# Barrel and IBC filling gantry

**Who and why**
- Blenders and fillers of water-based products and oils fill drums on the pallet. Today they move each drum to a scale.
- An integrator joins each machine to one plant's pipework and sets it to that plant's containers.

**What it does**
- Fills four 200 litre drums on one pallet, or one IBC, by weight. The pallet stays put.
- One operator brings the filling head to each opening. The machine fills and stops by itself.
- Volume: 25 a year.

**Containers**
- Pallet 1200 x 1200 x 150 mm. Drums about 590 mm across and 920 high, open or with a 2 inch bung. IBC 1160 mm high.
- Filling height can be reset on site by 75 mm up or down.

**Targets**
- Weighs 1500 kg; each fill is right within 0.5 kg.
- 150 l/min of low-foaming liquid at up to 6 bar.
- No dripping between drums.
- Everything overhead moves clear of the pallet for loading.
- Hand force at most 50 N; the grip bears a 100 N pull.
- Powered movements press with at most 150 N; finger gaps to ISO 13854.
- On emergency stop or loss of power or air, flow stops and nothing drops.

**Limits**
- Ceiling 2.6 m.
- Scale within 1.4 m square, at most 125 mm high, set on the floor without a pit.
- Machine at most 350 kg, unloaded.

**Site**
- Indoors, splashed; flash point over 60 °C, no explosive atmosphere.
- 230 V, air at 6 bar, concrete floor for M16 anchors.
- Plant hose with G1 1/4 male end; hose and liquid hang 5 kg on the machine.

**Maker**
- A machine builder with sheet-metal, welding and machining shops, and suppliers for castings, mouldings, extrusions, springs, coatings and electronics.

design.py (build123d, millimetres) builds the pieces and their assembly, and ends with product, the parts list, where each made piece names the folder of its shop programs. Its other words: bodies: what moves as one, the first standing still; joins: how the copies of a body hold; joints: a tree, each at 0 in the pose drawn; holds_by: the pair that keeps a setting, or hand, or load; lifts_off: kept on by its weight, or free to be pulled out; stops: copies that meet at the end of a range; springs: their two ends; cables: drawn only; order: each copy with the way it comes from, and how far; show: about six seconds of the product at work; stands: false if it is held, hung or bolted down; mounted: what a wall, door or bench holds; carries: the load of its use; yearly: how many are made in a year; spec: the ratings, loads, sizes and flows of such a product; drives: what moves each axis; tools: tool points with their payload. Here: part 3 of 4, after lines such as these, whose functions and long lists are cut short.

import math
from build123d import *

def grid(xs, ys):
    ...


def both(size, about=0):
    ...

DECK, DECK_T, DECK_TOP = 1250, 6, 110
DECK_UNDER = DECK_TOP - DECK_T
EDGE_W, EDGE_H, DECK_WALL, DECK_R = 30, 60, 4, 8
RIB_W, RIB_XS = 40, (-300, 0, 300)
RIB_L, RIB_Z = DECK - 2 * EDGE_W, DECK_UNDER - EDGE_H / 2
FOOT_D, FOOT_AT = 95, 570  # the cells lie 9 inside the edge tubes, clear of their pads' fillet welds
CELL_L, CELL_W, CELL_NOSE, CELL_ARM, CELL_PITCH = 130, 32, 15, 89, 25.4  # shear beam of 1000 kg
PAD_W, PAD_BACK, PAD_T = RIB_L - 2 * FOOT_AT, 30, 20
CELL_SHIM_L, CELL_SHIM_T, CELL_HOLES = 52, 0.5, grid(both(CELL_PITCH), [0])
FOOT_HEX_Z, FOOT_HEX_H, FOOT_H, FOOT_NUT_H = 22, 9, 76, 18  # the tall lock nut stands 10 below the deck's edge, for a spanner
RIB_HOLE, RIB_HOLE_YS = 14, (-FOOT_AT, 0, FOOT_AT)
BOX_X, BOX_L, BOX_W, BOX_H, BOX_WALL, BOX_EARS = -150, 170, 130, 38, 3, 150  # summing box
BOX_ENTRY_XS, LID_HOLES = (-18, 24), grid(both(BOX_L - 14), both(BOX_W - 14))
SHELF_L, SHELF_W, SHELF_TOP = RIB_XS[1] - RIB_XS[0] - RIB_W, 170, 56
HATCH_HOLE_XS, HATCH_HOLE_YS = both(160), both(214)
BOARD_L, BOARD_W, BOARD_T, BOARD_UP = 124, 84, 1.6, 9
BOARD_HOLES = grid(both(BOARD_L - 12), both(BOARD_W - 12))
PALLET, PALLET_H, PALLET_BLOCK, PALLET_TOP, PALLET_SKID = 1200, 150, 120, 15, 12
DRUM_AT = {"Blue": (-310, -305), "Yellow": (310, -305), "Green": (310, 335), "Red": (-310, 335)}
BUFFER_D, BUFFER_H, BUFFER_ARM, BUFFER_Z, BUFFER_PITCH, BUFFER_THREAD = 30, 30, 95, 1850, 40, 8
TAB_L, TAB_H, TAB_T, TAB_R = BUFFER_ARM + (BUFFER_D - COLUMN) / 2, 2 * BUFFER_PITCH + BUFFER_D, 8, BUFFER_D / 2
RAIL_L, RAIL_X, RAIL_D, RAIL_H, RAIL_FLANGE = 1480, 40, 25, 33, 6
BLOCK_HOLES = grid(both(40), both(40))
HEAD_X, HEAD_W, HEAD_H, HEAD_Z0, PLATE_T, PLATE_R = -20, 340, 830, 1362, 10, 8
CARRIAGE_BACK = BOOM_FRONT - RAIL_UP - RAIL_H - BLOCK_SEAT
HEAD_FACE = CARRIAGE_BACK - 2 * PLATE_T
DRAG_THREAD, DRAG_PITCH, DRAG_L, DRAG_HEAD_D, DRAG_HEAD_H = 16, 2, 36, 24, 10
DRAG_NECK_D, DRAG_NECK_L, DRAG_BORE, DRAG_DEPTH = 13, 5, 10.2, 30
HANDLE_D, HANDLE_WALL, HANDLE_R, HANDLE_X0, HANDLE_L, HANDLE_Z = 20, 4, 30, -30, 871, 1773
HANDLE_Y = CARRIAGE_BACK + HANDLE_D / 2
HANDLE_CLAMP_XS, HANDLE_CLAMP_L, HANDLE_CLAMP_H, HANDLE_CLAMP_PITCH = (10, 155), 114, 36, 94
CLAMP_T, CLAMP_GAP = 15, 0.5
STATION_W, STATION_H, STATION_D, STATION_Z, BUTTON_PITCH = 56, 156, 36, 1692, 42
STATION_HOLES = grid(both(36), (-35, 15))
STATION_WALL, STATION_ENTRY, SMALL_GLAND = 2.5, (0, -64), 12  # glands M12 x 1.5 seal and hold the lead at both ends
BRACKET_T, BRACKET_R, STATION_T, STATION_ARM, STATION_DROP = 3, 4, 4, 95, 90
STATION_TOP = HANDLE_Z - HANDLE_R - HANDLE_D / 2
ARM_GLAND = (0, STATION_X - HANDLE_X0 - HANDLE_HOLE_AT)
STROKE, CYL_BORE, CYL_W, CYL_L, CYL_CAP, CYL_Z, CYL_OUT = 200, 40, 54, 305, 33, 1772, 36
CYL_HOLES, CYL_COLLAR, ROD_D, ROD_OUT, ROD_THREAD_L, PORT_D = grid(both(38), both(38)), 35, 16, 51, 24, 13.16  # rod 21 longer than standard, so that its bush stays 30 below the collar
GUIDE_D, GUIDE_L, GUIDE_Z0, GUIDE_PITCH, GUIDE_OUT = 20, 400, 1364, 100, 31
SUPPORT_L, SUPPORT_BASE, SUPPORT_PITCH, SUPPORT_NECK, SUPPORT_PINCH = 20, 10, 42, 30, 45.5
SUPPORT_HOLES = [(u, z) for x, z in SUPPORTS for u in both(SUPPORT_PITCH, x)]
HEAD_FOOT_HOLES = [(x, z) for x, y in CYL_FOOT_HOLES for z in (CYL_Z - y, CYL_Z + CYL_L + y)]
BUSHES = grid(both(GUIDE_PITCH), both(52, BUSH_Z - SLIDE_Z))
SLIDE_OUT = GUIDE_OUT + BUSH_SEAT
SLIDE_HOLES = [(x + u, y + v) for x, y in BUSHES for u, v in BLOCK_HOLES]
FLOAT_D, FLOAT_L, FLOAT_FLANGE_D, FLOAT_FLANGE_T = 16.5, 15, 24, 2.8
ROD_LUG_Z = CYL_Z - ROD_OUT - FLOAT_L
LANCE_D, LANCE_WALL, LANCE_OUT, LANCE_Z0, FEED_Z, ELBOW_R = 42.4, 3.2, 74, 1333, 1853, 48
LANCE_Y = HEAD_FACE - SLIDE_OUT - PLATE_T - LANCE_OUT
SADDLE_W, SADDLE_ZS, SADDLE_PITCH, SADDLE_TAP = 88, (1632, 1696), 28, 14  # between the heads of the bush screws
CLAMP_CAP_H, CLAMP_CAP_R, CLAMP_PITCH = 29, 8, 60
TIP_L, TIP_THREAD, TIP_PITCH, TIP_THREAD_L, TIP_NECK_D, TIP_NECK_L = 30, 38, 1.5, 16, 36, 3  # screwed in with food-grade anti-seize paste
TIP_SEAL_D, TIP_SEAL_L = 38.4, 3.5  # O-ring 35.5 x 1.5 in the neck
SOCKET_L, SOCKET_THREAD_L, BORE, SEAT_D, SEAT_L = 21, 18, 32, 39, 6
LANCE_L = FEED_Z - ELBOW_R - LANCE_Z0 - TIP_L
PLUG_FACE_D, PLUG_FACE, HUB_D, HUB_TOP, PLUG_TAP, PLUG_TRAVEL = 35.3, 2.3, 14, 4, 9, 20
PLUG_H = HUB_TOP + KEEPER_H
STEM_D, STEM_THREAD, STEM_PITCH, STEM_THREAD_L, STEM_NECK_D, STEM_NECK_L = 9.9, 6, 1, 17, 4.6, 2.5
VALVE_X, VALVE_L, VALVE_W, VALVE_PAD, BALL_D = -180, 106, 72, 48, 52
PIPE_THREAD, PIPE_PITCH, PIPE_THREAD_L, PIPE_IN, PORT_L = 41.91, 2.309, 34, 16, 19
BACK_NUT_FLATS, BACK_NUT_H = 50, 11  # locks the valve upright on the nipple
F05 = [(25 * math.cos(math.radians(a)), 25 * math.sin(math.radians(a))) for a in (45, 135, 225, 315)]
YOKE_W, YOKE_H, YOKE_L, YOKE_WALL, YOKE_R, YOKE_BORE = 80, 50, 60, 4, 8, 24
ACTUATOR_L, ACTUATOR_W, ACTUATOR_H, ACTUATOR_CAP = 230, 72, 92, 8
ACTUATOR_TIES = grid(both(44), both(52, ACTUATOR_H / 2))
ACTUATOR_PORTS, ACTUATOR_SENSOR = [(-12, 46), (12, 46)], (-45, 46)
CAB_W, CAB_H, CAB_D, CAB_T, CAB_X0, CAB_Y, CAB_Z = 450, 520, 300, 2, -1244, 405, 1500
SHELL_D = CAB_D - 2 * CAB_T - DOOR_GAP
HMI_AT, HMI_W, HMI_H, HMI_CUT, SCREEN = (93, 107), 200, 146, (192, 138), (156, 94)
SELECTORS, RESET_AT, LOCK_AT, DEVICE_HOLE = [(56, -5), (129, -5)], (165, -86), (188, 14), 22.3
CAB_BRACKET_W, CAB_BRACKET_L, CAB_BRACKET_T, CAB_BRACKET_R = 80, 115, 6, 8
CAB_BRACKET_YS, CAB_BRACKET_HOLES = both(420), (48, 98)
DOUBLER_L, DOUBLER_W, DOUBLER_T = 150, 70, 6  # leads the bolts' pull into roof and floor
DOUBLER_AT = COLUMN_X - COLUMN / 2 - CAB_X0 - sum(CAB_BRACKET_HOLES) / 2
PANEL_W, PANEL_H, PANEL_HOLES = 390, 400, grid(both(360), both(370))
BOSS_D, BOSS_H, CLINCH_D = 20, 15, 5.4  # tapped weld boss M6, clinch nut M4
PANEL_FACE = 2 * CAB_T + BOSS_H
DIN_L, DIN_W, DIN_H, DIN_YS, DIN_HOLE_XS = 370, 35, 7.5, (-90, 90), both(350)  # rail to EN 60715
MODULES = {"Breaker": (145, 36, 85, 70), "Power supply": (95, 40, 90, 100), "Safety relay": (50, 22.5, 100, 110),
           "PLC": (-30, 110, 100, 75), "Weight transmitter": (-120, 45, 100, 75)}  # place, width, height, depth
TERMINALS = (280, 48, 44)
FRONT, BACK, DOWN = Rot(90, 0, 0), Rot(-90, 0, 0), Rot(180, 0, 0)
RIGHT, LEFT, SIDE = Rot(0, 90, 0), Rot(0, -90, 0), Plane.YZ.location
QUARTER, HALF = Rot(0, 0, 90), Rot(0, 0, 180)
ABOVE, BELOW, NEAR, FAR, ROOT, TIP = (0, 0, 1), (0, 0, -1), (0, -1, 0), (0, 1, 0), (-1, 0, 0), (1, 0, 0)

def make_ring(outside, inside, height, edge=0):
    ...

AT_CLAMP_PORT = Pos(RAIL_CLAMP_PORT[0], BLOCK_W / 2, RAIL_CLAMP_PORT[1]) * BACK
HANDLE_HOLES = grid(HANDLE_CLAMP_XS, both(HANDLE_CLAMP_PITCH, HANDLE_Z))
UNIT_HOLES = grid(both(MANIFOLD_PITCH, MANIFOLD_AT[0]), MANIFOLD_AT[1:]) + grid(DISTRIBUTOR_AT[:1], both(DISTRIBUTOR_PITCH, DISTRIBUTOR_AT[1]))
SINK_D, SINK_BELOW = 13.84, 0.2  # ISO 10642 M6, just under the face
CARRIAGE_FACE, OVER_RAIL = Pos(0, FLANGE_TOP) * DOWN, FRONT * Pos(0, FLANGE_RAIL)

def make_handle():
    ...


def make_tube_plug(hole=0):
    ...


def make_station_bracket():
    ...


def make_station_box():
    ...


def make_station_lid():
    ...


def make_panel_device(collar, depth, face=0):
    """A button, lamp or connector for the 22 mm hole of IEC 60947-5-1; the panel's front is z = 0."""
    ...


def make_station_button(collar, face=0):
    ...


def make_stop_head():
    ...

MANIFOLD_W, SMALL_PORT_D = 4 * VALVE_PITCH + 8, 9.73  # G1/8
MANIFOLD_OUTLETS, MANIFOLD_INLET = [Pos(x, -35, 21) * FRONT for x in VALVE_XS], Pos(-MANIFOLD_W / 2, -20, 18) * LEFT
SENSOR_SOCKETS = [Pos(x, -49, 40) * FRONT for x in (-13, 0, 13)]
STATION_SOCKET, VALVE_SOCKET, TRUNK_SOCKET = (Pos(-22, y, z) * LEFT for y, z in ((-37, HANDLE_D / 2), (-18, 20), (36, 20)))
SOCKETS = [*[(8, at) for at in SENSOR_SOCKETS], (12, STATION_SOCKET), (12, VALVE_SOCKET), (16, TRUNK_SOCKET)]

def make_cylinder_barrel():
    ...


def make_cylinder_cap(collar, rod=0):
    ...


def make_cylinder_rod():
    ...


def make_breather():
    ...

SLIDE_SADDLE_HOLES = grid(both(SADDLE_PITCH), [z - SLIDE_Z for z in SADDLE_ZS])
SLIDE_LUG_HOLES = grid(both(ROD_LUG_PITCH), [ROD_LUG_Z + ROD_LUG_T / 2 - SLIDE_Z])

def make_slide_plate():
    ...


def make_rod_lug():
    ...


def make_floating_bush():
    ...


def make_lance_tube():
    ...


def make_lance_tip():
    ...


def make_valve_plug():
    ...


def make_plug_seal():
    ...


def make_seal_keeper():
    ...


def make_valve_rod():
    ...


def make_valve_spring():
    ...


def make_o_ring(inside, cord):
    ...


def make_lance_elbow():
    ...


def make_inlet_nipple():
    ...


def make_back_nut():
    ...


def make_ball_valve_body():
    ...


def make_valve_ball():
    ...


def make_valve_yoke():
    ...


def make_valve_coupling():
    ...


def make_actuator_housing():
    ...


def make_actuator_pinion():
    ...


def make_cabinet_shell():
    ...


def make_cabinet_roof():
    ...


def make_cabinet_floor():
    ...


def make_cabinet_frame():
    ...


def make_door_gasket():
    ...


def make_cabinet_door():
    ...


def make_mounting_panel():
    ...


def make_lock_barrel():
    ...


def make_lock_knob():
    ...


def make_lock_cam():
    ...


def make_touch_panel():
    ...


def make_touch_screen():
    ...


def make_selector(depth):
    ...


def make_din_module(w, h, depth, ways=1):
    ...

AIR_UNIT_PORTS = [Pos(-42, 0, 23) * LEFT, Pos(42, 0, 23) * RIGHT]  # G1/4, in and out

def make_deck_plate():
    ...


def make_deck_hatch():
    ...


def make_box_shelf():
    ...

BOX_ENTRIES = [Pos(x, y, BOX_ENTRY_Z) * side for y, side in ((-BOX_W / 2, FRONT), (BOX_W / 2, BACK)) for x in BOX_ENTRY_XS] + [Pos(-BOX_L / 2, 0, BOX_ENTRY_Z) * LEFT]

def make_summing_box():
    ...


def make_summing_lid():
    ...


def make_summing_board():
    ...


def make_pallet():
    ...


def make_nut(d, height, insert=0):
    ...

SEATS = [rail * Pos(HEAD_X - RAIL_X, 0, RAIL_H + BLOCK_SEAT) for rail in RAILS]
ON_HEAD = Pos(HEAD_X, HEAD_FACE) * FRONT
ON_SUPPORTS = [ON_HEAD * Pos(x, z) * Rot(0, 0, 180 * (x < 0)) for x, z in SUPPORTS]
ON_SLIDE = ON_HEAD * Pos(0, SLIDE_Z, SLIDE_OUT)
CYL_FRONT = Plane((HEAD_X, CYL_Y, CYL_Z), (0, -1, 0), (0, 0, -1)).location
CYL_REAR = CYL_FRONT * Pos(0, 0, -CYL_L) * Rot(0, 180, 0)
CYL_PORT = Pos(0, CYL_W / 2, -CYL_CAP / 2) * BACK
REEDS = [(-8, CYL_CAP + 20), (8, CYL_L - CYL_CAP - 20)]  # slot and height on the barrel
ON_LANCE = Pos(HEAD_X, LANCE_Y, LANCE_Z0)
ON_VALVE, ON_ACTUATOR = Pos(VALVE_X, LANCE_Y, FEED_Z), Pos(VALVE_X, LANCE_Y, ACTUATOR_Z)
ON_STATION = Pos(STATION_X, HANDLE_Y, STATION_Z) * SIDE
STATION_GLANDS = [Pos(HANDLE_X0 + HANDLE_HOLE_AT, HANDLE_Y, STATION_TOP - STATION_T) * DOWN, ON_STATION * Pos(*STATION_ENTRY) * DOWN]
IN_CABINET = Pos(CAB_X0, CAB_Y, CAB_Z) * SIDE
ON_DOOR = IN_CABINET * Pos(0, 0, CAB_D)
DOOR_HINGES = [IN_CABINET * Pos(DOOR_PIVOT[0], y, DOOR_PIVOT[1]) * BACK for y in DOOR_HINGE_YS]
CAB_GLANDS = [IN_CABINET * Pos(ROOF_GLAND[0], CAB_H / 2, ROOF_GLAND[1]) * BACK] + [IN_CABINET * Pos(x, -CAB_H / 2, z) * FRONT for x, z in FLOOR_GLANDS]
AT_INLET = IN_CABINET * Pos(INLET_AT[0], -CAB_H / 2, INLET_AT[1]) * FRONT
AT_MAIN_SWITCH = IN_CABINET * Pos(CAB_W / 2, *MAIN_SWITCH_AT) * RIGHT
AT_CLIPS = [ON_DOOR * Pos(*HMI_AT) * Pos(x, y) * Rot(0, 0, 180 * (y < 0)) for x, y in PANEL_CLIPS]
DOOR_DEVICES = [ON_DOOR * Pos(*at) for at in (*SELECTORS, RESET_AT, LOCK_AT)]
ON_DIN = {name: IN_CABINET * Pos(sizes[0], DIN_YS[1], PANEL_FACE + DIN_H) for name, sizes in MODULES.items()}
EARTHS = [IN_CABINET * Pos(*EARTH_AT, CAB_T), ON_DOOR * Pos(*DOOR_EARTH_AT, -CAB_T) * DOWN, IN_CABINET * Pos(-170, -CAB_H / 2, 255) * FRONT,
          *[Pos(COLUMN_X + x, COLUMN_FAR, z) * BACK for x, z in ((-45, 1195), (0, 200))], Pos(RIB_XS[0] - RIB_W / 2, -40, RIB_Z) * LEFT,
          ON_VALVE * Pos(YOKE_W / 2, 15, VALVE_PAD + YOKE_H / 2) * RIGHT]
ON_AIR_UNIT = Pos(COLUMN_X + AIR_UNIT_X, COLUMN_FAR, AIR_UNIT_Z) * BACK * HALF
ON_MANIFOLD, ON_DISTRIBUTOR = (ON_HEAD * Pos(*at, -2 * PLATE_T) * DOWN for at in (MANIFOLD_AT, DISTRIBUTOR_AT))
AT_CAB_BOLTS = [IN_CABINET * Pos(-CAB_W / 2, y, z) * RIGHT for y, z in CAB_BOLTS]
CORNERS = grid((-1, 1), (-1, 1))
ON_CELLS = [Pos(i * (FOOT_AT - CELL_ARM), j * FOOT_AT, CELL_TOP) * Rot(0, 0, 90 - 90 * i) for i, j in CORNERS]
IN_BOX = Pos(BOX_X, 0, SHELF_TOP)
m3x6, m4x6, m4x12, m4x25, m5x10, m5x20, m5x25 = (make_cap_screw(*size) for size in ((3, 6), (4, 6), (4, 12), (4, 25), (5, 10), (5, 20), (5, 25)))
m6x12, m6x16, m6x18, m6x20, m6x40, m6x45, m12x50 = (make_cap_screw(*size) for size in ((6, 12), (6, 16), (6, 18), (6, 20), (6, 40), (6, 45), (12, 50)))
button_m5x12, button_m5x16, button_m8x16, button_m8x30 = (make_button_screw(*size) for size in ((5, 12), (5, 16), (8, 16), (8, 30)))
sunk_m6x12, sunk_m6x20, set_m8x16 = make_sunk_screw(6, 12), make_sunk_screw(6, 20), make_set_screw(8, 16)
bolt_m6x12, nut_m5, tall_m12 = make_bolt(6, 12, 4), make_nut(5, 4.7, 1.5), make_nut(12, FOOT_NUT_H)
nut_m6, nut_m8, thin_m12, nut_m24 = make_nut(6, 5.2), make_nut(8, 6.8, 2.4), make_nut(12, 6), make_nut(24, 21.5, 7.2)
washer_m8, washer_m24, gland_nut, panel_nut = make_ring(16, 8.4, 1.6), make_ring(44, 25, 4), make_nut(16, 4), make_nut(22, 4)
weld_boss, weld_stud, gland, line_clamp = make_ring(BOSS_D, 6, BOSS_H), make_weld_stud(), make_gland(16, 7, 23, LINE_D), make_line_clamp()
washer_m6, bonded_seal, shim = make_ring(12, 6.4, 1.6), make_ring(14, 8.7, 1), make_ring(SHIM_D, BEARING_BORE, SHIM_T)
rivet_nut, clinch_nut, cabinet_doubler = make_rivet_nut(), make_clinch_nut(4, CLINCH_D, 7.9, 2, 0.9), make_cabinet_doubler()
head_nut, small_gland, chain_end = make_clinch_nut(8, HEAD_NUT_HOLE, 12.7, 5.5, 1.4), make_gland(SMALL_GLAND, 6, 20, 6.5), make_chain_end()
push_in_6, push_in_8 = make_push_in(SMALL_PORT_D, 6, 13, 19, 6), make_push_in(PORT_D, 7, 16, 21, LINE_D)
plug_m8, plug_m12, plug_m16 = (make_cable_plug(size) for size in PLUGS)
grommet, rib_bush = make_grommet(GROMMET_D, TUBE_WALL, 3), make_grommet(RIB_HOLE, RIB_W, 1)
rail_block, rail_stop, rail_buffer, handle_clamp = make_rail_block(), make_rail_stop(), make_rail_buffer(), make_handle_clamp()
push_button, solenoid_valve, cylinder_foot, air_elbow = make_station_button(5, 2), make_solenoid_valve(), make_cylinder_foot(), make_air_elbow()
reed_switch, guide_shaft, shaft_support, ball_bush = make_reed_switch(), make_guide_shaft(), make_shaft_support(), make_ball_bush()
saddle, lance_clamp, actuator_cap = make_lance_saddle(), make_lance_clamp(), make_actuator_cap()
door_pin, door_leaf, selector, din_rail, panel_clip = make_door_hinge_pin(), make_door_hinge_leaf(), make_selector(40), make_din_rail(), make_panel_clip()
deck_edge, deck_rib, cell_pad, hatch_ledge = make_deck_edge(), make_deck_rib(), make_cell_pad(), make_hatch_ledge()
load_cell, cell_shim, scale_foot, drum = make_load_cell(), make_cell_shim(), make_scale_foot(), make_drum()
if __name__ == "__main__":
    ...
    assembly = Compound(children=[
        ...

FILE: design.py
        *[ON_MANIFOLD * at * push_in_6 for at in MANIFOLD_OUTLETS],  # Outlet fitting
        SEATS[1] * AT_CLAMP_PORT * push_in_6,  # Outlet fitting-5
        *[at * push_in_8 for at in (ON_MANIFOLD * MANIFOLD_INLET, ON_AIR_UNIT * AIR_UNIT_PORTS[1])],  # Air line fitting
        *[ON_DISTRIBUTOR * at * plug_m8 for at in SENSOR_SOCKETS],  # Sensor connector
        *[ON_DISTRIBUTOR * at * plug_m12 for at in (STATION_SOCKET, VALVE_SOCKET)],  # Lead connector
        ON_DISTRIBUTOR * TRUNK_SOCKET * plug_m16,  # Trunk connector-1
        *[Pos(HEAD_X + x, CARRIAGE_BACK + 3, z) * BACK * m6x12 for x, z in UNIT_HOLES],  # Manifold screw

        Pos(HANDLE_X0, HANDLE_Y, HANDLE_Z) * make_handle(),  # Handle-1
        Pos(HANDLE_X0, HANDLE_Y, HANDLE_Z + HANDLE_R) * LEFT * make_tube_plug(),  # Tube plug-1
        Pos(HANDLE_X0, HANDLE_Y, HANDLE_Z - HANDLE_R) * LEFT * make_tube_plug(5.2),  # Tube grommet-1
        *[Pos(HEAD_X + x - CLAMP_T / 2, CARRIAGE_BACK, HANDLE_Z) * RIGHT * handle_clamp for x in HANDLE_CLAMP_XS],  # Handle clamp
        *[Pos(HEAD_X + x, CARRIAGE_BACK + HANDLE_CLAMP_H, z) * BACK * m6x45 for x, z in HANDLE_HOLES],  # Handle screw
        ON_STATION * Pos(0, STATION_TOP - STATION_Z) * DOWN * make_station_bracket(),  # Station bracket-1
        *[ON_STATION * Pos(x, y, -STATION_T) * DOWN * m4x12 for x, y in STATION_HOLES],  # Station screw
        ON_STATION * make_station_box(),  # Station box-1
        *[at * small_gland for at in STATION_GLANDS],  # Station gland
        ON_STATION * Pos(*STATION_ENTRY, STATION_WALL) * make_nut(SMALL_GLAND, 3),  # Station gland nut-1
        ON_STATION * Pos(0, 0, STATION_D) * make_station_lid(),  # Station lid-1
        ON_STATION * Pos(0, BUTTON_PITCH, STATION_D) * make_station_button(6),  # Emergency stop body-1
        ON_STATION * Pos(0, BUTTON_PITCH, STATION_D + 6) * make_stop_head(),  # Emergency stop head-1
        *[ON_STATION * Pos(0, y, STATION_D) * push_button for y in (0, -BUTTON_PITCH)],  # Push button

        ON_HEAD * Pos(0, CYL_Z) * HALF * cylinder_foot,  # Cylinder foot-1
        ON_HEAD * Pos(0, CYL_Z + CYL_L) * cylinder_foot,  # Cylinder foot-2
        *[ON_HEAD * Pos(x, z, BRACKET_T) * m6x12 for x, z in HEAD_FOOT_HOLES],  # Foot screw
        *[at * Pos(x, y, BRACKET_T) * m6x18 for at in (CYL_FRONT, CYL_REAR) for x, y in CYL_HOLES],  # Cylinder screw
        CYL_FRONT * Pos(0, 0, CYL_CAP - CYL_L) * make_cylinder_barrel(),  # Cylinder barrel-1
        CYL_FRONT * make_cylinder_cap(21, ROD_D),  # Cylinder front cap-1
        CYL_REAR * make_cylinder_cap(4),  # Cylinder rear cap-1
        CYL_FRONT * make_cylinder_rod(),  # Cylinder rod-1
        CYL_FRONT * CYL_PORT * QUARTER * air_elbow,  # Throttle elbow-1
        CYL_REAR * CYL_PORT * make_breather(),  # Breather-1
        *[CYL_FRONT * Pos(x, CYL_W / 2 - 5.5, -z) * reed_switch for x, z in REEDS],  # Reed switch
        *[at * shaft_support for at in ON_SUPPORTS],  # Shaft support
        *[at * Pos(SUPPORT_NECK / 2, 0, SUPPORT_PINCH) * RIGHT * m5x25 for at in ON_SUPPORTS],  # Pinch screw
        *[ON_HEAD * Pos(x, z, SUPPORT_BASE) * m6x18 for x, z in SUPPORT_HOLES],  # Support screw
        *[Pos(x, HEAD_FACE - GUIDE_OUT, GUIDE_Z0) * guide_shaft for x in both(GUIDE_PITCH, HEAD_X)],  # Guide shaft

        *[ON_SLIDE * Pos(x, y) * DOWN * ball_bush for x, y in BUSHES],  # Ball bush
        ON_SLIDE * make_slide_plate(),  # Slide plate-1
        *[ON_SLIDE * Pos(x, y, PLATE_T) * m6x20 for x, y in SLIDE_HOLES],  # Bush screw
        Pos(HEAD_X, HEAD_FACE - SLIDE_OUT, ROD_LUG_Z) * make_rod_lug(),  # Rod lug-1
        *[ON_SLIDE * Pos(x, y, PLATE_T) * m5x20 for x, y in SLIDE_LUG_HOLES],  # Lug screw
        CYL_FRONT * Pos(0, 0, ROD_OUT) * make_floating_bush(),  # Floating bush-1
        CYL_FRONT * Pos(0, 0, ROD_OUT + FLOAT_L) * make_ring(24, 13, 2.5),  # Rod washer-1
        CYL_FRONT * Pos(0, 0, ROD_OUT + FLOAT_L + 2.5) * thin_m12,  # Rod nut-1
        *[Pos(HEAD_X, LANCE_Y, z - CLAMP_T / 2) * saddle for z in SADDLE_ZS],  # Lance saddle
        *[ON_SLIDE * Pos(x, y) * DOWN * m6x20 for x, y in SLIDE_SADDLE_HOLES],  # Saddle screw
        *[Pos(HEAD_X, LANCE_Y, z - CLAMP_T / 2) * lance_clamp for z in SADDLE_ZS],  # Lance clamp
        *[Pos(x, LANCE_Y - CLAMP_CAP_H, z) * FRONT * m6x40 for x, z in grid(both(CLAMP_PITCH, HEAD_X), SADDLE_ZS)],  # Clamp screw

        ON_LANCE * Pos(0, 0, TIP_L) * make_lance_tube(),  # Lance tube-1
        ON_LANCE * Pos(0, 0, TIP_L + LANCE_L) * make_lance_elbow(),  # Lance elbow-1
        Pos(HEAD_X - ELBOW_R, LANCE_Y, FEED_Z) * LEFT * make_inlet_nipple(),  # Inlet nipple-1
        ON_VALVE * Pos(VALVE_L / 2, 0) * SIDE * make_back_nut(),  # Back nut-1
        ON_LANCE * make_lance_tip(),  # Lance tip-1
        ON_LANCE * Pos(0, 0, TIP_L + TIP_NECK_L / 2) * make_o_ring(35.5, 1.5),  # Tip seal-1
        ON_LANCE * make_valve_plug(),  # Valve plug-1
        ON_LANCE * Pos(0, 0, PLUG_FACE) * make_plug_seal(),  # Plug seal-1
        ON_LANCE * Pos(0, 0, HUB_TOP) * make_seal_keeper(),  # Seal keeper-1

        ON_LANCE * Pos(0, 0, PLUG_H) * make_valve_rod(),  # Valve rod-1
        ON_LANCE * Pos(0, 0, TIP_L + TIP_THREAD_L) * make_valve_spring(),  # Valve spring-1
        ON_VALVE * make_ball_valve_body(),  # Ball valve body-1
        ON_VALVE * make_valve_ball(),  # Valve ball-1
        ON_VALVE * Pos(0, 0, VALVE_PAD + YOKE_H / 2) * make_valve_yoke(),  # Valve yoke-1
        ON_VALVE * Pos(0, 0, VALVE_PAD + 0.5) * make_valve_coupling(),  # Valve coupling-1
        *[ON_VALVE * Pos(x, y, VALVE_PAD + YOKE_WALL) * bolt_m6x12 for x, y in F05],  # Yoke bolt
        *[ON_ACTUATOR * Pos(x, y, -YOKE_WALL) * DOWN * m6x12 for x, y in F05],  # Actuator screw
        ON_ACTUATOR * make_actuator_housing(),  # Actuator housing-1
        *[ON_ACTUATOR * Rot(0, 0, a) * Pos(ACTUATOR_L / 2, 0) * actuator_cap for a in (0, 180)],  # Actuator cap
        *[ON_ACTUATOR * Rot(0, 0, a) * SIDE * Pos(y, z, ACTUATOR_L / 2 + 3) * m6x12 for a in (0, 180) for y, z in ACTUATOR_TIES],  # End cap screw
        ON_ACTUATOR * make_actuator_pinion(),  # Actuator pinion-1
        *[ON_ACTUATOR * Pos(x, ACTUATOR_W / 2, z) * BACK * Rot(0, 0, -90) * air_elbow for x, z in ACTUATOR_PORTS],  # Air elbow
        ON_ACTUATOR * Pos(ACTUATOR_SENSOR[0], ACTUATOR_W / 2 - 5, ACTUATOR_SENSOR[1]) * reed_switch,  # Reed switch-3

        IN_CABINET * make_cabinet_shell(),  # Cabinet shell-1
        IN_CABINET * Pos(0, CAB_H / 2) * FRONT * make_cabinet_roof(),  # Cabinet roof-1
        IN_CABINET * Pos(0, CAB_T - CAB_H / 2) * FRONT * make_cabinet_floor(),  # Cabinet floor-1
        IN_CABINET * Pos(0, 0, SHELL_D) * make_cabinet_frame(),  # Cabinet frame-1
        *[IN_CABINET * Pos(CAB_T - CAB_W / 2, y, DOUBLER_AT) * RIGHT * Rot(0, 0, 180 * (y < 0)) * cabinet_doubler for y in CAB_BRACKET_YS],  # Cabinet doubler
        *[at * Pos(0, 0, CAB_T + DOUBLER_T) * bonded_seal for at in AT_CAB_BOLTS],  # Bonded seal
        *[at * Pos(0, 0, CAB_T + DOUBLER_T + 1) * button_m8x30 for at in AT_CAB_BOLTS],  # Cabinet screw
        *[at * DOWN * Pos(0, 0, CAB_BRACKET_T) * washer_m8 for at in AT_CAB_BOLTS],  # Cabinet washer
        *[at * DOWN * Pos(0, 0, CAB_BRACKET_T + 1.6) * nut_m8 for at in AT_CAB_BOLTS],  # Cabinet nut
        *[IN_CABINET * Pos(x, y, CAB_T) * weld_boss for x, y in PANEL_HOLES],  # Panel boss
        IN_CABINET * Pos(0, 0, CAB_T + BOSS_H) * make_mounting_panel(),  # Mounting panel-1
        *[IN_CABINET * Pos(x, y, CAB_T + BOSS_H) * DOWN * clinch_nut for x, y in grid(DIN_HOLE_XS, DIN_YS)],  # Clinch nut
        *[IN_CABINET * Pos(x, y, PANEL_FACE) * washer_m6 for x, y in PANEL_HOLES],  # Panel washer
        *[IN_CABINET * Pos(x, y, PANEL_FACE + 1.6) * m6x12 for x, y in PANEL_HOLES],  # Panel screw
        *[IN_CABINET * Pos(0, y, PANEL_FACE) * din_rail for y in DIN_YS],  # DIN rail
        *[IN_CABINET * Pos(x, y, PANEL_FACE + 1) * m4x6 for x, y in grid(DIN_HOLE_XS, DIN_YS)],  # DIN screw
        ON_DIN["Breaker"] * make_din_module(*MODULES["Breaker"][1:], 2),  # Breaker-1
        ON_DIN["Power supply"] * make_din_module(*MODULES["Power supply"][1:], 4),  # Power supply-1
        ON_DIN["Safety relay"] * make_din_module(*MODULES["Safety relay"][1:], 4),  # Safety relay-1
        ON_DIN["PLC"] * make_din_module(*MODULES["PLC"][1:], 16),  # PLC-1
        ON_DIN["Weight transmitter"] * make_din_module(*MODULES["Weight transmitter"][1:], 7),  # Weight transmitter-1
        IN_CABINET * Pos(0, DIN_YS[0], PANEL_FACE + DIN_H) * make_din_module(*TERMINALS, 35),  # Terminal strip-1
        *[at * weld_stud for at in EARTHS],  # Earth stud
        *[at * Pos(0, 0, 2) * nut_m6 for at in EARTHS],  # Earth nut
        *[at * gland for at in CAB_GLANDS],  # Cabinet gland
        *[at * Pos(0, 0, -CAB_T) * DOWN * gland_nut for at in CAB_GLANDS],  # Gland nut
        AT_INLET * make_panel_device(4, 24, 14),  # Mains inlet-1
        AT_MAIN_SWITCH * make_selector(50),  # Main switch-1
        ON_DOOR * DOWN * make_cabinet_door(),  # Cabinet door-1
        ON_DOOR * Pos(0, 0, -CAB_T) * DOWN * make_door_gasket(),  # Door gasket-1
        *[at * door_pin for at in DOOR_HINGES],  # Door hinge pin
        *[at * door_leaf for at in DOOR_HINGES],  # Door hinge leaf
        ON_DOOR * Pos(*HMI_AT) * make_touch_panel(),  # Touch panel-1
        ON_DOOR * Pos(*HMI_AT, 4) * make_touch_screen(),  # Touch screen-1
        *[at * panel_clip for at in AT_CLIPS],  # Panel clip
        *[at * Pos(0, 6, -CAB_T - 25) * DOWN * m4x25 for at in AT_CLIPS],  # Clip screw
        *[at * selector for at in DOOR_DEVICES[:2]],  # Selector switch
        ON_DOOR * Pos(*RESET_AT) * make_panel_device(5, 40, 3),  # Reset button-1
        ON_DOOR * Pos(*LOCK_AT) * make_lock_barrel(),  # Lock barrel-1
        ON_DOOR * Pos(*LOCK_AT) * make_lock_knob(),  # Lock knob-1
        ON_DOOR * Pos(*LOCK_AT, SHELL_D - CAB_D) * make_lock_cam(),  # Lock cam-1
        *[at * Pos(0, 0, -CAB_T) * DOWN * panel_nut for at in (*DOOR_DEVICES, AT_INLET, AT_MAIN_SWITCH)],  # Panel nut

        Pos(0, 0, DECK_UNDER) * make_deck_plate(),  # Deck plate-1
        *[Rot(0, 0, a) * Pos(0, (DECK - EDGE_W) / 2, RIB_Z) * deck_edge for a in (0, 90, 180, 270)],  # Deck edge
        *[Pos(x, 0, RIB_Z) * QUARTER * deck_rib for x in RIB_XS],  # Deck rib
        *[Pos(x + RIB_W / 2, y, RIB_Z) * RIGHT * rib_bush for x, y in grid(RIB_XS, RIB_HOLE_YS)],  # Rib grommet
        *[at * Pos(0, 0, CELL_SHIM_T) * cell_pad for at in ON_CELLS],  # Cell pad
        *[at * cell_shim for at in ON_CELLS],  # Cell shim
        *[at * Pos(0, 0, -CELL_W / 2) * load_cell for at in ON_CELLS],  # Load cell
        *[at * Pos(x, y, -CELL_W) * DOWN * m12x50 for at in ON_CELLS for x, y in CELL_HOLES],  # Cell screw
        *[Pos(i * FOOT_AT, j * FOOT_AT) * scale_foot for i, j in CORNERS],  # Scale foot
        *[at * Pos(CELL_ARM, 0, -CELL_W) * DOWN * tall_m12 for at in ON_CELLS],  # Foot nut
        Pos(BOX_X, 0, SHELF_TOP - DECK_T) * make_box_shelf(),  # Box shelf-1
        IN_BOX * make_summing_box(),  # Summing box-1
        *[IN_BOX * Pos(0, y, BOX_WALL) * m6x12 for y in both(BOX_EARS)],  # Box screw
        *[IN_BOX * at * gland for at in BOX_ENTRIES],  # Box gland
        IN_BOX * Pos(0, 0, BOARD_UP) * make_summing_board(),  # Summing board-1
        *[IN_BOX * Pos(x, y, BOARD_UP + BOARD_T) * m3x6 for x, y in BOARD_HOLES],  # Board screw
        IN_BOX * Pos(0, 0, BOX_H) * make_summing_lid(),  # Summing lid-1
        *[IN_BOX * Pos(x, y, BOX_H + BOX_WALL) * m4x12 for x, y in LID_HOLES],  # Lid screw
        *[Pos(BOX_X, y, DECK_UNDER - DECK_T) * Rot(0, 0, 180 * (y < 0)) * hatch_ledge for y in HATCH_HOLE_YS],  # Hatch ledge
        Pos(BOX_X, 0, DECK_UNDER) * make_deck_hatch(),  # Deck hatch-1
        *[Pos(BOX_X + x, y, DECK_TOP - SINK_BELOW) * sunk_m6x12 for x, y in grid(HATCH_HOLE_XS, HATCH_HOLE_YS)],  # Hatch screw

        Pos(0, 0, DECK_TOP) * make_pallet(),  # Pallet-1
        Pos(*DRUM_AT["Blue"], DECK_TOP + PALLET_H) * drum,  # Blue drum-1
        Pos(*DRUM_AT["Yellow"], DECK_TOP + PALLET_H) * drum,  # Yellow drum-1
        Pos(*DRUM_AT["Green"], DECK_TOP + PALLET_H) * drum,  # Green drum-1
        Pos(*DRUM_AT["Red"], DECK_TOP + PALLET_H) * drum,  # Red drum-1
    ])


# ---------------------------------------------------------------- bill of pieces

def made(material, finish, count=1, **more):
    return count, {"material": material, "finish": finish, **more}


def standard(name, count=1):
    return count, {"bought": name, "finish": ZINC}


def locked(name, count):
    return standard(f"{name} with locking nylon patch", count)


def bought(name, material, finish, grams, count=1, **more):
    return count, {"bought": name, "material": material, "finish": finish, "grams": grams, **more}


def thread(d, pitch, z0, z1, at=((0, 0),), on=Location(), male=False):
    return [{"male": male, "d": d, "pitch": pitch, "from": spot(on, x, y, z0), "to": spot(on, x, y, z1)} for x, y in at]


def ports(d, pitch, depth, *places):
    return [hole for place in places for hole in thread(d, pitch, 0, -depth, on=place)]


def spot(place, x=0, y=0, z=0):
    return [round(v, 3) for v in (place * Pos(x, y, z)).position]


S235, ALU, INOX, WETTED = "mild steel S235", "aluminium 6061-T6", "stainless steel 304", "stainless steel 316"
PAINT, ANODISED, BRIGHT, ZINC, BLACK, GREY = "#55555c paint", "anodised aluminium", "stainless steel", "zinc steel", "black plastic", "light grey plastic"
BEARING = "angular contact spherical plain bearing GE25-SW, 25 x 47 x 15, PTFE lined"
RAIL = "supported round shaft SBR25 x 1480, hardened, ends tapped M8"
CHAIN = "energy chain 22 x 15 inside, bend radius 63, 42 links of 25, with end brackets and strain relief"
CYLINDER = "ISO 15552 air cylinder, bore 40, stroke 200, cushioned, magnetic piston, piston rod 21 mm longer, 754 N at 6 bar"
BALL_VALVE = "three-piece ball valve DN32, G1 1/4, 316 with PTFE seats, pad F05, 40 bar"
ACTUATOR = "pneumatic quarter-turn actuator F05, three positions, fail-closed, 35 N m at 6 bar"
STATION = "control station IP65, 24 V, with emergency stop button (2 NC) and two push buttons"
MANIFOLD = "valve manifold with four solenoid valves 24 V 1.5 W; for one outlet a regulator, a back-pressure valve and a pilot check valve"
HMI = "touch panel 7 inch, 24 V 8 W"
DOOR_HINGE, LOCK = "weld-on lift-off hinge 12 x 60 with welding tails", "quarter-turn cabinet cam lock with wing knob"

FRAME = {
    "Base plate": made(S235, PAINT),
    "Column": made(S235, PAINT),
    "Column cap": made(S235, PAINT),
    "Gusset": made(S235, PAINT, 8),
    "Hinge plate": made(S235, PAINT),
    "Column lug": made(S235, PAINT, 2),
    "Cabinet bracket": made(S235, PAINT, 2),
    "Stop tab": made(S235, PAINT, 2),
    "Swing buffer": bought("rubber stop buffer 30 x 30, 70 Shore A, 210 N/mm, with stud M8 x 8", "rubber", "black rubber", 38, 6,
                           threads=thread(BUFFER_THREAD, 1.25, 0, -TAB_T, male=True)),
    "Column grommet": bought("rubber grommet 30 x 24 for a 5 mm wall", "rubber", "black rubber", 4.5),
    "Plate grommet": bought("rubber grommet 30 x 24 for a 10 mm wall", "rubber", "black rubber", 6),
    "Filter regulator": bought("air filter regulator G1/4 with gauge, lockable shut-off and pressure switch", "aluminium", GREY, 520,
                               threads=ports(PORT_D, 1.337, 10, *AIR_UNIT_PORTS)),
    "Regulator screw": standard("ISO4762 M5x10", 2),
    "Line clamp": bought("twin cable clamp for two 8 mm lines", "PA6", BLACK, 7, 4),
    "Line clamp screw": standard("ISO4762 M5x20", 4),
    "Hinge pin": made("steel C45", ZINC, 2),
    "Disc spring": bought("disc spring DIN 2093 B 50, pressed from 3.4 to 2.9 high, 2650 N", "spring steel", ZINC, 23, 2),
    "Pressure plate": made(INOX, BRIGHT, 2),
    "Friction washer": made("phenolic laminate", "dark grey plastic", 2),
    "Bearing cone": bought(BEARING, "bearing steel 100Cr6", "ground steel", 70, 2),
    "Thrust ring": made("steel C45", ZINC, 2),
    "Hinge shim": bought("shim ring 25 x 35 x 0.5, steel, DIN 988", "steel", "steel", 1.85, 2),
    "Hinge washer": standard("ISO7089 M24", 2),
    "Hinge nut": standard("ISO7040 M24", 2),
    "Pin set screw": standard("ISO4026 M8x16", 2),
    "Cabinet shell": made(INOX, BRIGHT),
    "Cabinet roof": made(INOX, BRIGHT),
    "Cabinet floor": made(INOX, BRIGHT),
    "Cabinet frame": made(INOX, BRIGHT),
    "Cabinet doubler": made(INOX, BRIGHT, 2),
    "Bonded seal": bought("bonded seal M8, 8.7 x 14 x 1, steel ring with a nitrile lip", "steel", ZINC, 0.55, 4),
    "Cabinet washer": standard("ISO7089 M8", 4),
    "Cabinet screw": standard("ISO7380 M8x30", 4),
    "Cabinet nut": standard("ISO7040 M8", 4),
    "Panel boss": bought("tapped weld boss M6, 20 x 15, stainless", INOX, BRIGHT, 34, 4, threads=thread(6, 1, BOSS_H, 0)),
    "Mounting panel": made("galvanised steel DX51D", ZINC),
    "Clinch nut": standard("CLINCH M4", 4),
    "Panel washer": standard("ISO7089 M6", 4),
    "Panel screw": standard("ISO4762 M6x12", 4),
    "DIN rail": bought("DIN rail 35 x 7.5 x 370, EN 60715", "galvanised steel", ZINC, 125, 2),
    "DIN screw": standard("ISO4762 M4x6", 4),
    "Breaker": bought("circuit breaker 230 V, 2 poles, C 4 A, with DIN rail clip", "PA6", GREY, 220),
    "Power supply": bought("power supply 230 V to 24 V, 2.5 A, 60 W, with DIN rail clip", "PC", "blue plastic", 330),
    "Safety relay": bought("safety relay 24 V, two channels, manual reset, with DIN rail clip", "PA6", "yellow plastic", 190),
    "PLC": bought("PLC controller 24 V 6 W, 14 inputs, 10 outputs, with DIN rail clip", "PC", "dark grey plastic", 420),
    "Weight transmitter": bought("weight transmitter 24 V 4 W, 5 V excitation, with DIN rail clip", "PC", "green plastic", 200),
    "Terminal strip": bought("terminal strip of 35 ways, 2.5 mm2, with DIN rail clip", "PA6", GREY, 380),
    "Earth stud": bought("earthing weld stud M6 x 12 with collar, stainless", INOX, BRIGHT, 4, 7, threads=thread(6, 1, 2, 14, male=True)),
    "Earth nut": standard("ISO4032 M6", 7),
    "Cabinet gland": bought("nylon cable gland M16 x 1.5, IP68", "PA6", GREY, 7, 3, threads=thread(16, 1.5, 0, -7, male=True)),
    "Gland nut": bought("gland lock nut M16 x 1.5", "PA6", GREY, 2, 3, threads=thread(16, 1.5, 0, 4)),
    "Mains inlet": bought("mains inlet connector 230 V 10 A, 2 poles and earth, for a 22 mm hole", "PA6", BLACK, 25, threads=thread(22, 1.5, 0, -12, male=True)),
    "Main switch": bought("main switch 230 V 16 A, 2 poles, for a 22 mm hole", "PA6", "red plastic", 60, threads=thread(22, 1.5, 0, -12, male=True)),
    "Door hinge pin": bought(DOOR_HINGE, INOX, BRIGHT, 35, 2),
    "Panel nut": bought("panel nut M22 x 1.5", "PA6", BLACK, 2, 6, threads=thread(22, 1.5, 0, 4)),
    "Deck plate": made(S235, PAINT),
    "Deck edge": made(S235, PAINT, 4),
    "Deck rib": made(S235, PAINT, 3),
    "Rib grommet": bought("rubber sleeve grommet 14 x 11 x 40", "rubber", "black rubber", 3, 9),
    "Cell pad": made(S235, PAINT, 4, threads=thread(12, 1.75, 0, PAD_T, CELL_HOLES)),
    "Cell shim": made(INOX, BRIGHT, 4),
    "Load cell": bought("shear beam load cell 1000 kg, 2 mV/V, 350 ohm, IP67", "alloy steel", "nickel", 900, 4, threads=thread(12, 1.75, *both(CELL_W), [(CELL_ARM, 0)])),
    "Cell screw": standard("ISO4762 M12x50", 8),
    "Scale foot": bought("swivel levelling foot for load cells M12, base 95, 1500 kg", "steel", "#46464b paint", 800, 4, threads=thread(12, 1.75, FOOT_HEX_Z + FOOT_HEX_H, FOOT_H, male=True)),
    "Foot nut": bought("tall hexagon nut DIN 6330 M12", "steel", ZINC, 24, 4, threads=thread(12, 1.75, 0, FOOT_NUT_H)),
    "Box shelf": made(S235, PAINT),
    "Hatch ledge": made(S235, PAINT, 2),
    "Deck hatch": made(S235, PAINT),
    "Hatch screw": standard("ISO10642 M6x12", 4),
    "Summing box": bought("junction box 170 x 130 x 38, five entries M16", "aluminium", "light grey paint", 390, threads=[
        *thread(4, 0.7, BOX_H, BOX_H - 10, LID_HOLES), *thread(3, 0.5, BOARD_UP, BOX_WALL, BOARD_HOLES), *ports(16, 1.5, BOX_WALL, *BOX_ENTRIES)]),
    "Box screw": standard("ISO4762 M6x12", 2),
    "Box gland": bought("nylon cable gland M16 x 1.5, IP68", "PA6", GREY, 7, 5, threads=thread(16, 1.5, 0, -7, male=True)),
    "Summing board": made("FR4", "green"),
    "Board screw": standard("ISO4762 M3x6", 4),
    "Summing lid": bought("junction box lid 170 x 130 with gasket", "aluminium", "light grey paint", 180),
    "Lid screw": standard("ISO4762 M4x12", 4),
    "Pallet": bought("drum pallet 1200 x 1200 x 150", "pine", "#cfa67c paint", 23000, prop=True),
    **{f"{name} drum": bought("open steel drum, 580 x 920", "steel", f"{colour} paint", 18000, prop=True)
       for name, colour in zip(DRUM_AT, ("#3730dc", "#e2de32", "#35b52c", "#b01414"))},
}
BOOM = {
    "Upper chord": made(S235, PAINT),
    "Lower chord": made(S235, PAINT),
    "Boom post": made(S235, PAINT),
    "Tip post": made(S235, PAINT),
    "Vent plug": bought("snap-in hole plug for a 12 mm hole in a 3 mm wall", "PE", GREY, 0.8),
    "Boom lug": made(S235, PAINT, 2),
    "Rail strip": made(S235, PAINT, 2),
    "Rail shim": made(INOX, BRIGHT, 16),
    "Bearing cup": bought(BEARING, "bearing steel 100Cr6", "ground steel", 65, 2),
    "Hinge seal": bought("shaft seal G 37 x 47 x 4, NBR", "rubber NBR", "black rubber", 4, 2),
    "Rail support": bought(RAIL, "aluminium", "aluminium", 2250, 2),
    "Rail shaft": bought(RAIL, "hardened shaft steel", "chrome", 5690, 2, threads=[thread(8, 1.25, k * RAIL_L / 2, k * (RAIL_L / 2 - 16))[0] for k in (-1, 1)]),
    "Rail screw": standard("ISO4762 M6x16", 32),
    "Rail stop": made(INOX, BRIGHT, 4),
    "Rail buffer": made("rubber NBR", "light grey rubber", 4),
    "Stop screw": locked("ISO7380 M8x16", 4),
    "Hose tray": made(INOX, BRIGHT),
    "Tray rivet nut": bought("blind rivet nut M5, flat head, sheet 0.5-3, steel", "steel", ZINC, 2, 5, threads=thread(5, 0.8, -6.5, -12)),
    "Tray screw": locked("ISO7380 M5x16", 5),
    "Boom grommet": bought("rubber grommet 30 x 24 for a 3 mm wall", "rubber", "black rubber", 4, 2),
    "Chain end": bought(CHAIN, "PA6-GF30", BLACK, 8, 2),
    "Chain screw": locked("ISO7380 M5x12", 4),
    "Chain nut": standard("ISO7040 M5", 2),
}
CARRIAGE = {
    "Rail block": bought("open linear ball bush block SBR25UU with wipers, 980 N", "aluminium", "aluminium", 450, 4, threads=thread(6, 1, 0, -12, BLOCK_HOLES)),
    "Rail clamp": bought("clamping element for supported shaft 25, applied by springs, released by air at 5.5 bar, holds 600 N", "steel", "nickel", 1250,
                         threads=[*thread(6, 1, 0, -12, BLOCK_HOLES), *ports(SMALL_PORT_D, 0.907, 8, AT_CLAMP_PORT)]),
    "Energy chain": bought(CHAIN, "PA6-GF30", BLACK, 250),
    "Carriage plate": made("aluminium 5052-H32", ANODISED, threads=thread(DRAG_THREAD, DRAG_PITCH, 0, -PLATE_T, on=OVER_RAIL)),
    "Flange screw": standard("ISO4762 M6x20", 8),
    "Carriage screw": standard("ISO10642 M6x20", 12),
    "Drag pad": made("acetal (POM)", "white plastic"),
    "Drag spring": made(INOX, BRIGHT),
    "Drag screw": made("stainless steel 303", BRIGHT, threads=thread(DRAG_THREAD, DRAG_PITCH, 0, DRAG_L - DRAG_NECK_L, male=True)),
    "Drag nut": standard("ISO4035 M16"),
    "Head plate": made(ALU, ANODISED),
    "Head washer": standard("ISO7089 M8", 8),
    "Head screw": locked("ISO7380 M8x30", 8),
    "Head nut": bought("self-clinching nut M8 for a 10.5 mm hole", "steel", ZINC, 4, 8, threads=thread(8, 1.25, -1.4, 5.5)),
    "Head grommet": bought("rubber grommet 30 x 24 for a 10 mm wall", "rubber", "black rubber", 6),
    "Valve manifold": bought(MANIFOLD, "aluminium", "aluminium", 460, threads=[
        *ports(PORT_D, 1.337, 9, MANIFOLD_INLET), *ports(SMALL_PORT_D, 0.907, 8, *MANIFOLD_OUTLETS)]),
    "Solenoid valve": bought(MANIFOLD, "aluminium", BLACK, 70, 4),
    "Distributor": bought("sensor and actuator distributor box 24 V, six keyed sockets, with earthing tab", "PA6", BLACK, 260,
                          threads=[hole for d, socket in SOCKETS for hole in ports(d, 0.75 if d == 16 else 1, 7, socket)]),
    "Outlet fitting": bought("push-in pneumatic fitting G1/8, 6 mm tube, straight, 10 bar", "brass", "nickel", 14, 5,
                             threads=thread(SMALL_PORT_D, 0.907, 0, -6, male=True)),
    "Air line fitting": bought("push-in pneumatic fitting G1/4, 8 mm tube, straight, 10 bar", "brass", "nickel", 22, 2,
                               threads=thread(PORT_D, 1.337, 0, -7, male=True)),
    "Sensor connector": bought("keyed circular connector M8, 3 poles, moulded on its lead", "PA6", BLACK, 6, 3, threads=thread(8, 1, 0, -6, male=True)),
    "Lead connector": bought("keyed circular connector M12, 8 poles, moulded on its lead", "PA6", BLACK, 14, 2, threads=thread(12, 1, 0, -6, male=True)),
    "Trunk connector": bought("keyed circular connector M16, 19 poles, with cord grip", "brass", "nickel", 38, threads=thread(16, 0.75, 0, -6, male=True)),
    "Manifold screw": locked("ISO4762 M6x12", 4),
    "Handle": made(INOX, BRIGHT),
    "Tube plug": bought("ribbed end plug for tube 20 x 4", "PE", BLACK, 2),
    "Tube grommet": bought("ribbed cable grommet for tube 20 x 4 and a 5 mm lead", "PE", BLACK, 2),
    "Handle clamp": made(ALU, ANODISED, 2),
    "Handle screw": standard("ISO4762 M6x45", 4),
    "Station bracket": made(INOX, BRIGHT, threads=thread(SMALL_GLAND, 1.5, 0, -STATION_T, [ARM_GLAND], FRONT)),
    "Station screw": locked("ISO4762 M4x12", 4),
    "Station box": bought(STATION, "PC", GREY, 90, threads=thread(4, 0.7, 0, 10, STATION_HOLES)),
    "Station gland": bought("cable gland M12 x 1.5, IP68, for 3 to 6.5 mm", "brass", "nickel", 13, 2, threads=thread(SMALL_GLAND, 1.5, 0, -6, male=True)),
    "Station gland nut": bought("gland lock nut M12 x 1.5", "brass", "nickel", 4, threads=thread(SMALL_GLAND, 1.5, 0, 3)),
    "Station lid": bought(STATION, "PC", GREY, 35),
    "Emergency stop body": bought(STATION, "PA6", GREY, 35),
    "Emergency stop head": bought(STATION, "PA6", "red plastic", 14),
    "Push button": bought(STATION, "PA6", "#4a554c plastic", 22, 2),
    "Cylinder foot": made(INOX, BRIGHT, 2),
    "Foot screw": locked("ISO4762 M6x12", 4),
    "Cylinder screw": locked("ISO4762 M6x18", 8),
    "Cylinder barrel": bought(CYLINDER, "aluminium", ANODISED, 600),
    **{f"Cylinder {end} cap": bought(CYLINDER, "aluminium", "#17401f paint", 185, threads=[
        *thread(6, 1, 0, -16, CYL_HOLES), *thread(PORT_D, 1.337, CYL_W / 2, CYL_W / 2 - 10, [(0, CYL_CAP / 2)], BACK)]) for end in ("front", "rear")},
    "Throttle elbow": bought("push-in elbow G1/4 that throttles both ways, 6 mm tube", "brass", "nickel", 22, threads=thread(PORT_D, 1.337, 0, -7, male=True)),
    "Breather": bought("sintered breather and silencer G1/4", "brass", "brass", 12, threads=thread(PORT_D, 1.337, 0, -7, male=True)),
    "Reed switch": bought("reed switch 24 V, position sensor with slot clip", "PA6", BLACK, 6, 3),
    "Shaft support": bought("slit shaft support SK20", "aluminium", "aluminium", 70, 4, threads=thread(5, 0.8, -0.75, -SUPPORT_NECK / 2, [(0, SUPPORT_PINCH)], SIDE)),
    "Pinch screw": standard("ISO4762 M5x25", 4),
    "Support screw": standard("ISO4762 M6x18", 8),
    "Guide shaft": bought("hardened and ground linear shaft 20 h6 x 400", "hardened shaft steel", "chrome", 985, 2),
}
SLIDE = {
    "Cylinder rod": bought(CYLINDER, "chromed steel C45", "chrome", 558, threads=thread(12, 1.25, ROD_OUT, ROD_OUT + ROD_THREAD_L, male=True)),
    "Ball bush": bought("housed linear ball bush 20, block 54 x 50 x 41, 882 N", "aluminium", "aluminium", 255, 4, threads=thread(6, 1, 0, 12, BLOCK_HOLES)),
    "Slide plate": made(ALU, ANODISED),
    "Bush screw": standard("ISO4762 M6x20", 16),
    "Rod lug": made(S235, ZINC),
    "Lug screw": standard("ISO4762 M5x20", 2),
    "Floating bush": made("brass C360", "brass"),
    "Rod washer": standard("ISO7089 M12"),
    "Rod nut": standard("ISO4035 M12x1.25"),
    "Lance saddle": made(ALU, ANODISED, 2),
    "Saddle screw": standard("ISO4762 M6x20", 4),
    "Lance clamp": made(ALU, ANODISED, 2),
    "Clamp screw": standard("ISO4762 M6x40", 4),
    "Lance tube": made(WETTED, BRIGHT, threads=thread(TIP_THREAD, TIP_PITCH, TIP_SEAL_L, SOCKET_THREAD_L)),
    "Lance elbow": bought("butt-weld pipe elbow 90 deg, 42.4 x 3.2, EN 10253", WETTED, BRIGHT, 235),
    "Inlet nipple": made(WETTED, BRIGHT),
    "Back nut": bought("hexagon back nut G1 1/4, ISO 4144", WETTED, BRIGHT, 70, threads=thread(PIPE_THREAD, PIPE_PITCH, 0, BACK_NUT_H)),
    "Lance tip": made(WETTED, BRIGHT, threads=thread(TIP_THREAD, TIP_PITCH, TIP_L + TIP_NECK_L, TIP_L + TIP_THREAD_L, male=True)),
    "Tip seal": (1, {"bought": "ORING 35.5x1.5", "material": "rubber FKM"}),
    "Valve spring": made(WETTED, BRIGHT),
    "Ball valve body": bought(BALL_VALVE, WETTED, BRIGHT, 1750, threads=[
        *thread(6, 1, VALVE_PAD, VALVE_PAD - 10, F05),
        *[thread(PIPE_THREAD, PIPE_PITCH, k * VALVE_L / 2, k * (VALVE_L / 2 - PORT_L), on=SIDE)[0] for k in (-1, 1)]]),
    "Valve yoke": made(INOX, BRIGHT),
    "Yoke bolt": locked("ISO4017 M6x12", 4),
    "Actuator screw": locked("ISO4762 M6x12", 4),
    "Actuator housing": bought(ACTUATOR, "aluminium", ANODISED, 1900, threads=[
        *thread(6, 1, 0, 10, F05), *thread(PORT_D, 1.337, -ACTUATOR_W / 2, 10 - ACTUATOR_W / 2, ACTUATOR_PORTS, FRONT),
        *[hole for k in (-1, 1) for hole in thread(6, 1, k * ACTUATOR_L / 2, k * (ACTUATOR_L / 2 - 12), ACTUATOR_TIES, SIDE)]]),
    "Actuator cap": bought(ACTUATOR, "aluminium", "#38363e paint", 130, 2),
    "End cap screw": locked("ISO4762 M6x12", 8),
    "Air elbow": bought("push-in elbow G1/4 for 6 mm tube", "brass", "nickel", 21, 2, threads=thread(PORT_D, 1.337, 0, -7, male=True)),
}
PLUG = {
    "Valve plug": made(WETTED, BRIGHT, threads=thread(STEM_THREAD, STEM_PITCH, HUB_TOP, HUB_TOP - PLUG_TAP)),
    "Plug seal": made("rubber FKM", "black rubber"),
    "Seal keeper": made(WETTED, BRIGHT),
    "Valve rod": made(WETTED, BRIGHT, threads=thread(STEM_THREAD, STEM_PITCH, -STEM_NECK_L, -STEM_THREAD_L, male=True)),
}
BALL = {
    "Valve ball": bought(BALL_VALVE, WETTED, BRIGHT, 330),
    "Valve coupling": made("stainless steel 303", BRIGHT),
    "Actuator pinion": bought(ACTUATOR, "steel", "#38363e paint", 380),
}
DOOR = {
    "Cabinet door": made(INOX, "#4e4f50 paint"),
    "Door gasket": made("foam", "black"),
    "Door hinge leaf": bought(DOOR_HINGE, INOX, BRIGHT, 30, 2),
    "Touch panel": bought(HMI, "ABS", "#55585a plastic", 520),
    "Touch screen": bought(HMI, "glass", "#7e8c88 plastic", 55),
    "Panel clip": bought("mounting clip for touch panels, tapped M4", "steel", ZINC, 12, 4, threads=thread(4, 0.7, -22, -12, [(0, 6)])),
    "Clip screw": standard("ISO4762 M4x25", 4),
    "Selector switch": bought("selector switch 24 V for a 22 mm hole", "PA6", BLACK, 40, 2, threads=thread(22, 1.5, 0, -12, male=True)),
    "Reset button": bought("push button 24 V with LED, for a 22 mm hole", "PC", "grey plastic", 35, threads=thread(22, 1.5, 0, -12, male=True)),
    "Lock barrel": bought(LOCK, "zinc", "chrome", 25, threads=thread(22, 1.5, 0, -8, male=True)),
}
LATCH = {"Lock knob": bought(LOCK, "zinc", "chrome", 35), "Lock cam": bought(LOCK, "steel", ZINC, 14)}

LINKS = {"frame": FRAME, "boom": BOOM, "carriage": CARRIAGE, "slide": SLIDE, "plug": PLUG, "ball": BALL, "door": DOOR, "latch": LATCH}
BILL = {name: entry for link in LINKS.values() for name, entry in link.items()}
CARRIED_BY = {"Line clamp-4": "carriage", "Line clamp screw-4": "carriage", "Reed switch-3": "slide", "Earth stud-2": "door", "Earth nut-2": "door",
              "Earth stud-7": "slide", "Earth nut-7": "slide", "Chain end-2": "carriage", "Chain screw-3": "carriage", "Chain screw-4": "carriage",
              "Air line fitting-2": "frame", **{f"Panel nut-{k}": "door" for k in (1, 2, 3, 4)}}


def each(*names):
    """All copies of the pieces named; a copy's own name stands for itself."""
    return [copy for name in names for copy in ([f"{name}-{k + 1}" for k in range(BILL[name][0])] if name in BILL else [name])]


def some(name, *numbers):
    return [f"{name}-{k}" for k in numbers]


def joined(first, second, how):
    """Each copy of the first with the copies of the second in turn."""
    others = each(second)
    return [[copy, others[k % len(others)], how] for k, copy in enumerate(each(first))]

# MAG welds on the steel frames, TIG on stainless steel, drawn-arc welds on the studs
JOINS = [
    *[join for name in ("Base plate", "Column cap", "Gusset", "Hinge plate", "Stop tab", "Cabinet bracket") for join in joined(name, "Column", "weld")],
    *joined("Gusset", "Base plate", "weld"), *joined("Column lug", "Hinge plate", "weld"),
    *[[post, chord, "weld"] for post, chord in grid(each("Boom post", "Tip post"), each("Upper chord", "Lower chord"))],
    *joined("Boom lug", "Boom post", "weld"), ["Vent plug-1", "Tip post-1", "snap"],
    ["Rail strip-1", "Upper chord-1", "weld"], ["Rail strip-2", "Lower chord-1", "weld"],
    *joined("Bearing cup", "Boom lug", "press"), *joined("Hinge seal", "Boom lug", "press"), *joined("Rail buffer", "Rail stop", "glue"),
    *joined("Tray rivet nut", "Upper chord", "crimp"),  # set with a riveting tool
    *joined("Clinch nut", "Mounting panel", "press"), *joined("Head nut", "Carriage plate", "press"),
    ["Inlet nipple-1", "Ball valve body-1", "glue"],  # anaerobic pipe sealant
    ["Valve rod-1", "Valve plug-1", "glue"],  # thread lock of food grade and medium strength
    *joined("Cabinet doubler", "Cabinet shell", "weld"), ["Cabinet doubler-1", "Cabinet floor-1", "weld"], ["Cabinet doubler-2", "Cabinet roof-1", "weld"],
    *[[f"Earth stud-{k}", on, "weld"] for k, on in enumerate(("Cabinet floor-1", "Column-1", "Column-1", "Deck rib-1", "Valve yoke-1"), 3)],
    ["Station bracket-1", "Handle-1", "weld"], *joined("Handle clamp", "Handle", "clamp"),
    ["Tube plug-1", "Handle-1", "press"], ["Tube grommet-1", "Handle-1", "press"],
    *[[f"Shaft support-{k + 1}", f"Guide shaft-{k // 2 + 1}", "clamp"] for k in range(4)],
    ["Reed switch-1", "Cylinder barrel-1", "clamp"], ["Reed switch-2", "Cylinder barrel-1", "clamp"], ["Reed switch-3", "Actuator housing-1", "clamp"],
    ["Lance tube-1", "Lance elbow-1", "weld"], ["Inlet nipple-1", "Lance elbow-1", "weld"], *joined("Lance clamp", "Lance tube", "clamp"),
    *[join for name in ("Cabinet roof", "Cabinet floor", "Cabinet frame", "Panel boss", "Earth stud-1", "Door hinge pin") for join in joined(name, "Cabinet shell", "weld")],
    *joined("Door hinge leaf", "Cabinet door", "weld"), ["Earth stud-2", "Cabinet door-1", "weld"], ["Door gasket-1", "Cabinet door-1", "glue"],
    *[[f"{name}-1", "DIN rail-2", "snap"] for name in MODULES], ["Terminal strip-1", "DIN rail-1", "snap"], ["Touch screen-1", "Touch panel-1", "glue"],
    *[join for name in ("Deck edge", "Deck rib", "Cell pad", "Hatch ledge") for join in joined(name, "Deck plate", "weld")],
    *[[f"Cell pad-{k + 1}", f"Deck edge-{edge}", "weld"] for k, (i, j) in enumerate(CORNERS) for edge in (2 - j, 3 + i)],
    *[["Box shelf-1", rib, "weld"] for rib in some("Deck rib", 1, 2)],
    *[[f"Deck edge-{k}", f"Deck edge-{k % 4 + 1}", "weld"] for k in (1, 2, 3, 4)],
    *joined("Deck rib", "Deck edge-1", "weld"), *joined("Deck rib", "Deck edge-3", "weld"),
    ["Pallet-1", "Deck plate-1", "rests"], *[[f"{name} drum-1", "Pallet-1", "rests"] for name in DRUM_AT],
]


# ---------------------------------------------------------------- order of assembly

def first(*names):
    return {"put": each(*names)}


def put(side, travel, *names):
    return {"put": each(*names), "from": side, "travel": travel}


def steer(path, *names):
    return {"put": each(*names), "path": path}


def group(name, *steps):
    return {"group": name, "steps": steps}


# Each frame is welded and coated before anything is screwed to it; the boom is hung from a hoist.
# The upper rail is shimmed to a straightedge. The lower one is shimmed likewise and tightened last, from a gauge that slides on
# the upper shaft, so that the two are parallel within 0.1; what twist is left, the carriage plate follows with 20 N a block
ORDER = [
    first("Base plate"), put(ABOVE, 100, "Column"), put(ABOVE, 50, "Column cap"),
    *[put(side, 200, *some("Gusset", k, k + 1)) for k, side in zip((1, 3, 5, 7), (TIP, FAR, ROOT, NEAR))],
    put(TIP, 150, "Hinge plate"), put(TIP, 150, "Column lug"), put(ROOT, 150, "Cabinet bracket"), put(NEAR, 100, "Stop tab-1"), put(FAR, 100, "Stop tab-2"),
    put(FAR, 150, *some("Earth stud", 4, 5)), put(FAR, 150, *some("Earth nut", 4, 5)), put(TIP, 150, "Swing buffer"),
    put(FAR, 150, "Column grommet"), put(TIP, 150, "Plate grommet"),
    group("boom",
          first("Lower chord"), put(ABOVE, 100, "Boom post", "Tip post"), put(ABOVE, 100, "Upper chord"), put(ROOT, 50, "Boom lug"),
          put(ABOVE, 50, "Rail strip-1"), put(NEAR, 50, "Rail strip-2"), put(TIP, 20, "Vent plug"),
          *[steer([[0, 0, -30], [-80, 0, 0]], f"Bearing cup-{k}", f"Bearing cone-{k}") for k in (1, 2)],
          *[steer([[0, 0, -30], [-80, 0, 0]], name) for name in ("Hinge seal", "Thrust ring", "Hinge shim")],
          put(ABOVE, 20, *some("Rail shim", *range(1, 9))), put(NEAR, 20, *some("Rail shim", *range(9, 17))),
          put(ABOVE, 60, "Rail support-1", "Rail shaft-1"), put(ABOVE, 70, *some("Rail screw", *range(1, 17))),
          put(NEAR, 60, "Rail support-2", "Rail shaft-2"), put(NEAR, 70, *some("Rail screw", *range(17, 33))),
          put(ROOT, 120, "Boom grommet-1"), *[put(NEAR, 70, name) for name in ("Boom grommet-2", "Tray rivet nut", "Hose tray", "Tray screw")],
          put(ABOVE, 140, "Chain end-1"), put(ABOVE, 140, *some("Chain screw", 1, 2)), steer([[0, 0, -20], [0, -60, 0]], "Chain nut"),
          put(TIP, 1100, "Rail block", "Rail clamp"), steer([[0, 0, 20], [0, -60, 0]], "Outlet fitting-5"),
          put(ROOT, 150, *some("Rail buffer", 1)), steer([[-12, 0, 0], [0, -60, 0]], "Rail buffer-2"), put(TIP, 50, *some("Rail buffer", 3, 4)),
          put(ROOT, 150, *some("Rail stop", 1, 2)), put(TIP, 50, *some("Rail stop", 3, 4)),
          put(ROOT, 150, *some("Stop screw", 1, 2)), put(TIP, 50, *some("Stop screw", 3, 4))),
    put(TIP, 200, "@boom"), put(FAR, 250, "Friction washer"), put(FAR, 250, "Pressure plate"), put(FAR, 250, "Disc spring"),
    steer([[0, 0, 135], [0, 250, 0]], "Hinge pin"), steer([[0, 0, -50], [0, -250, 0]], "Hinge washer"),
    steer([[0, 0, -50], [0, -250, 0]], "Hinge nut"), put(FAR, 250, "Pin set screw"),
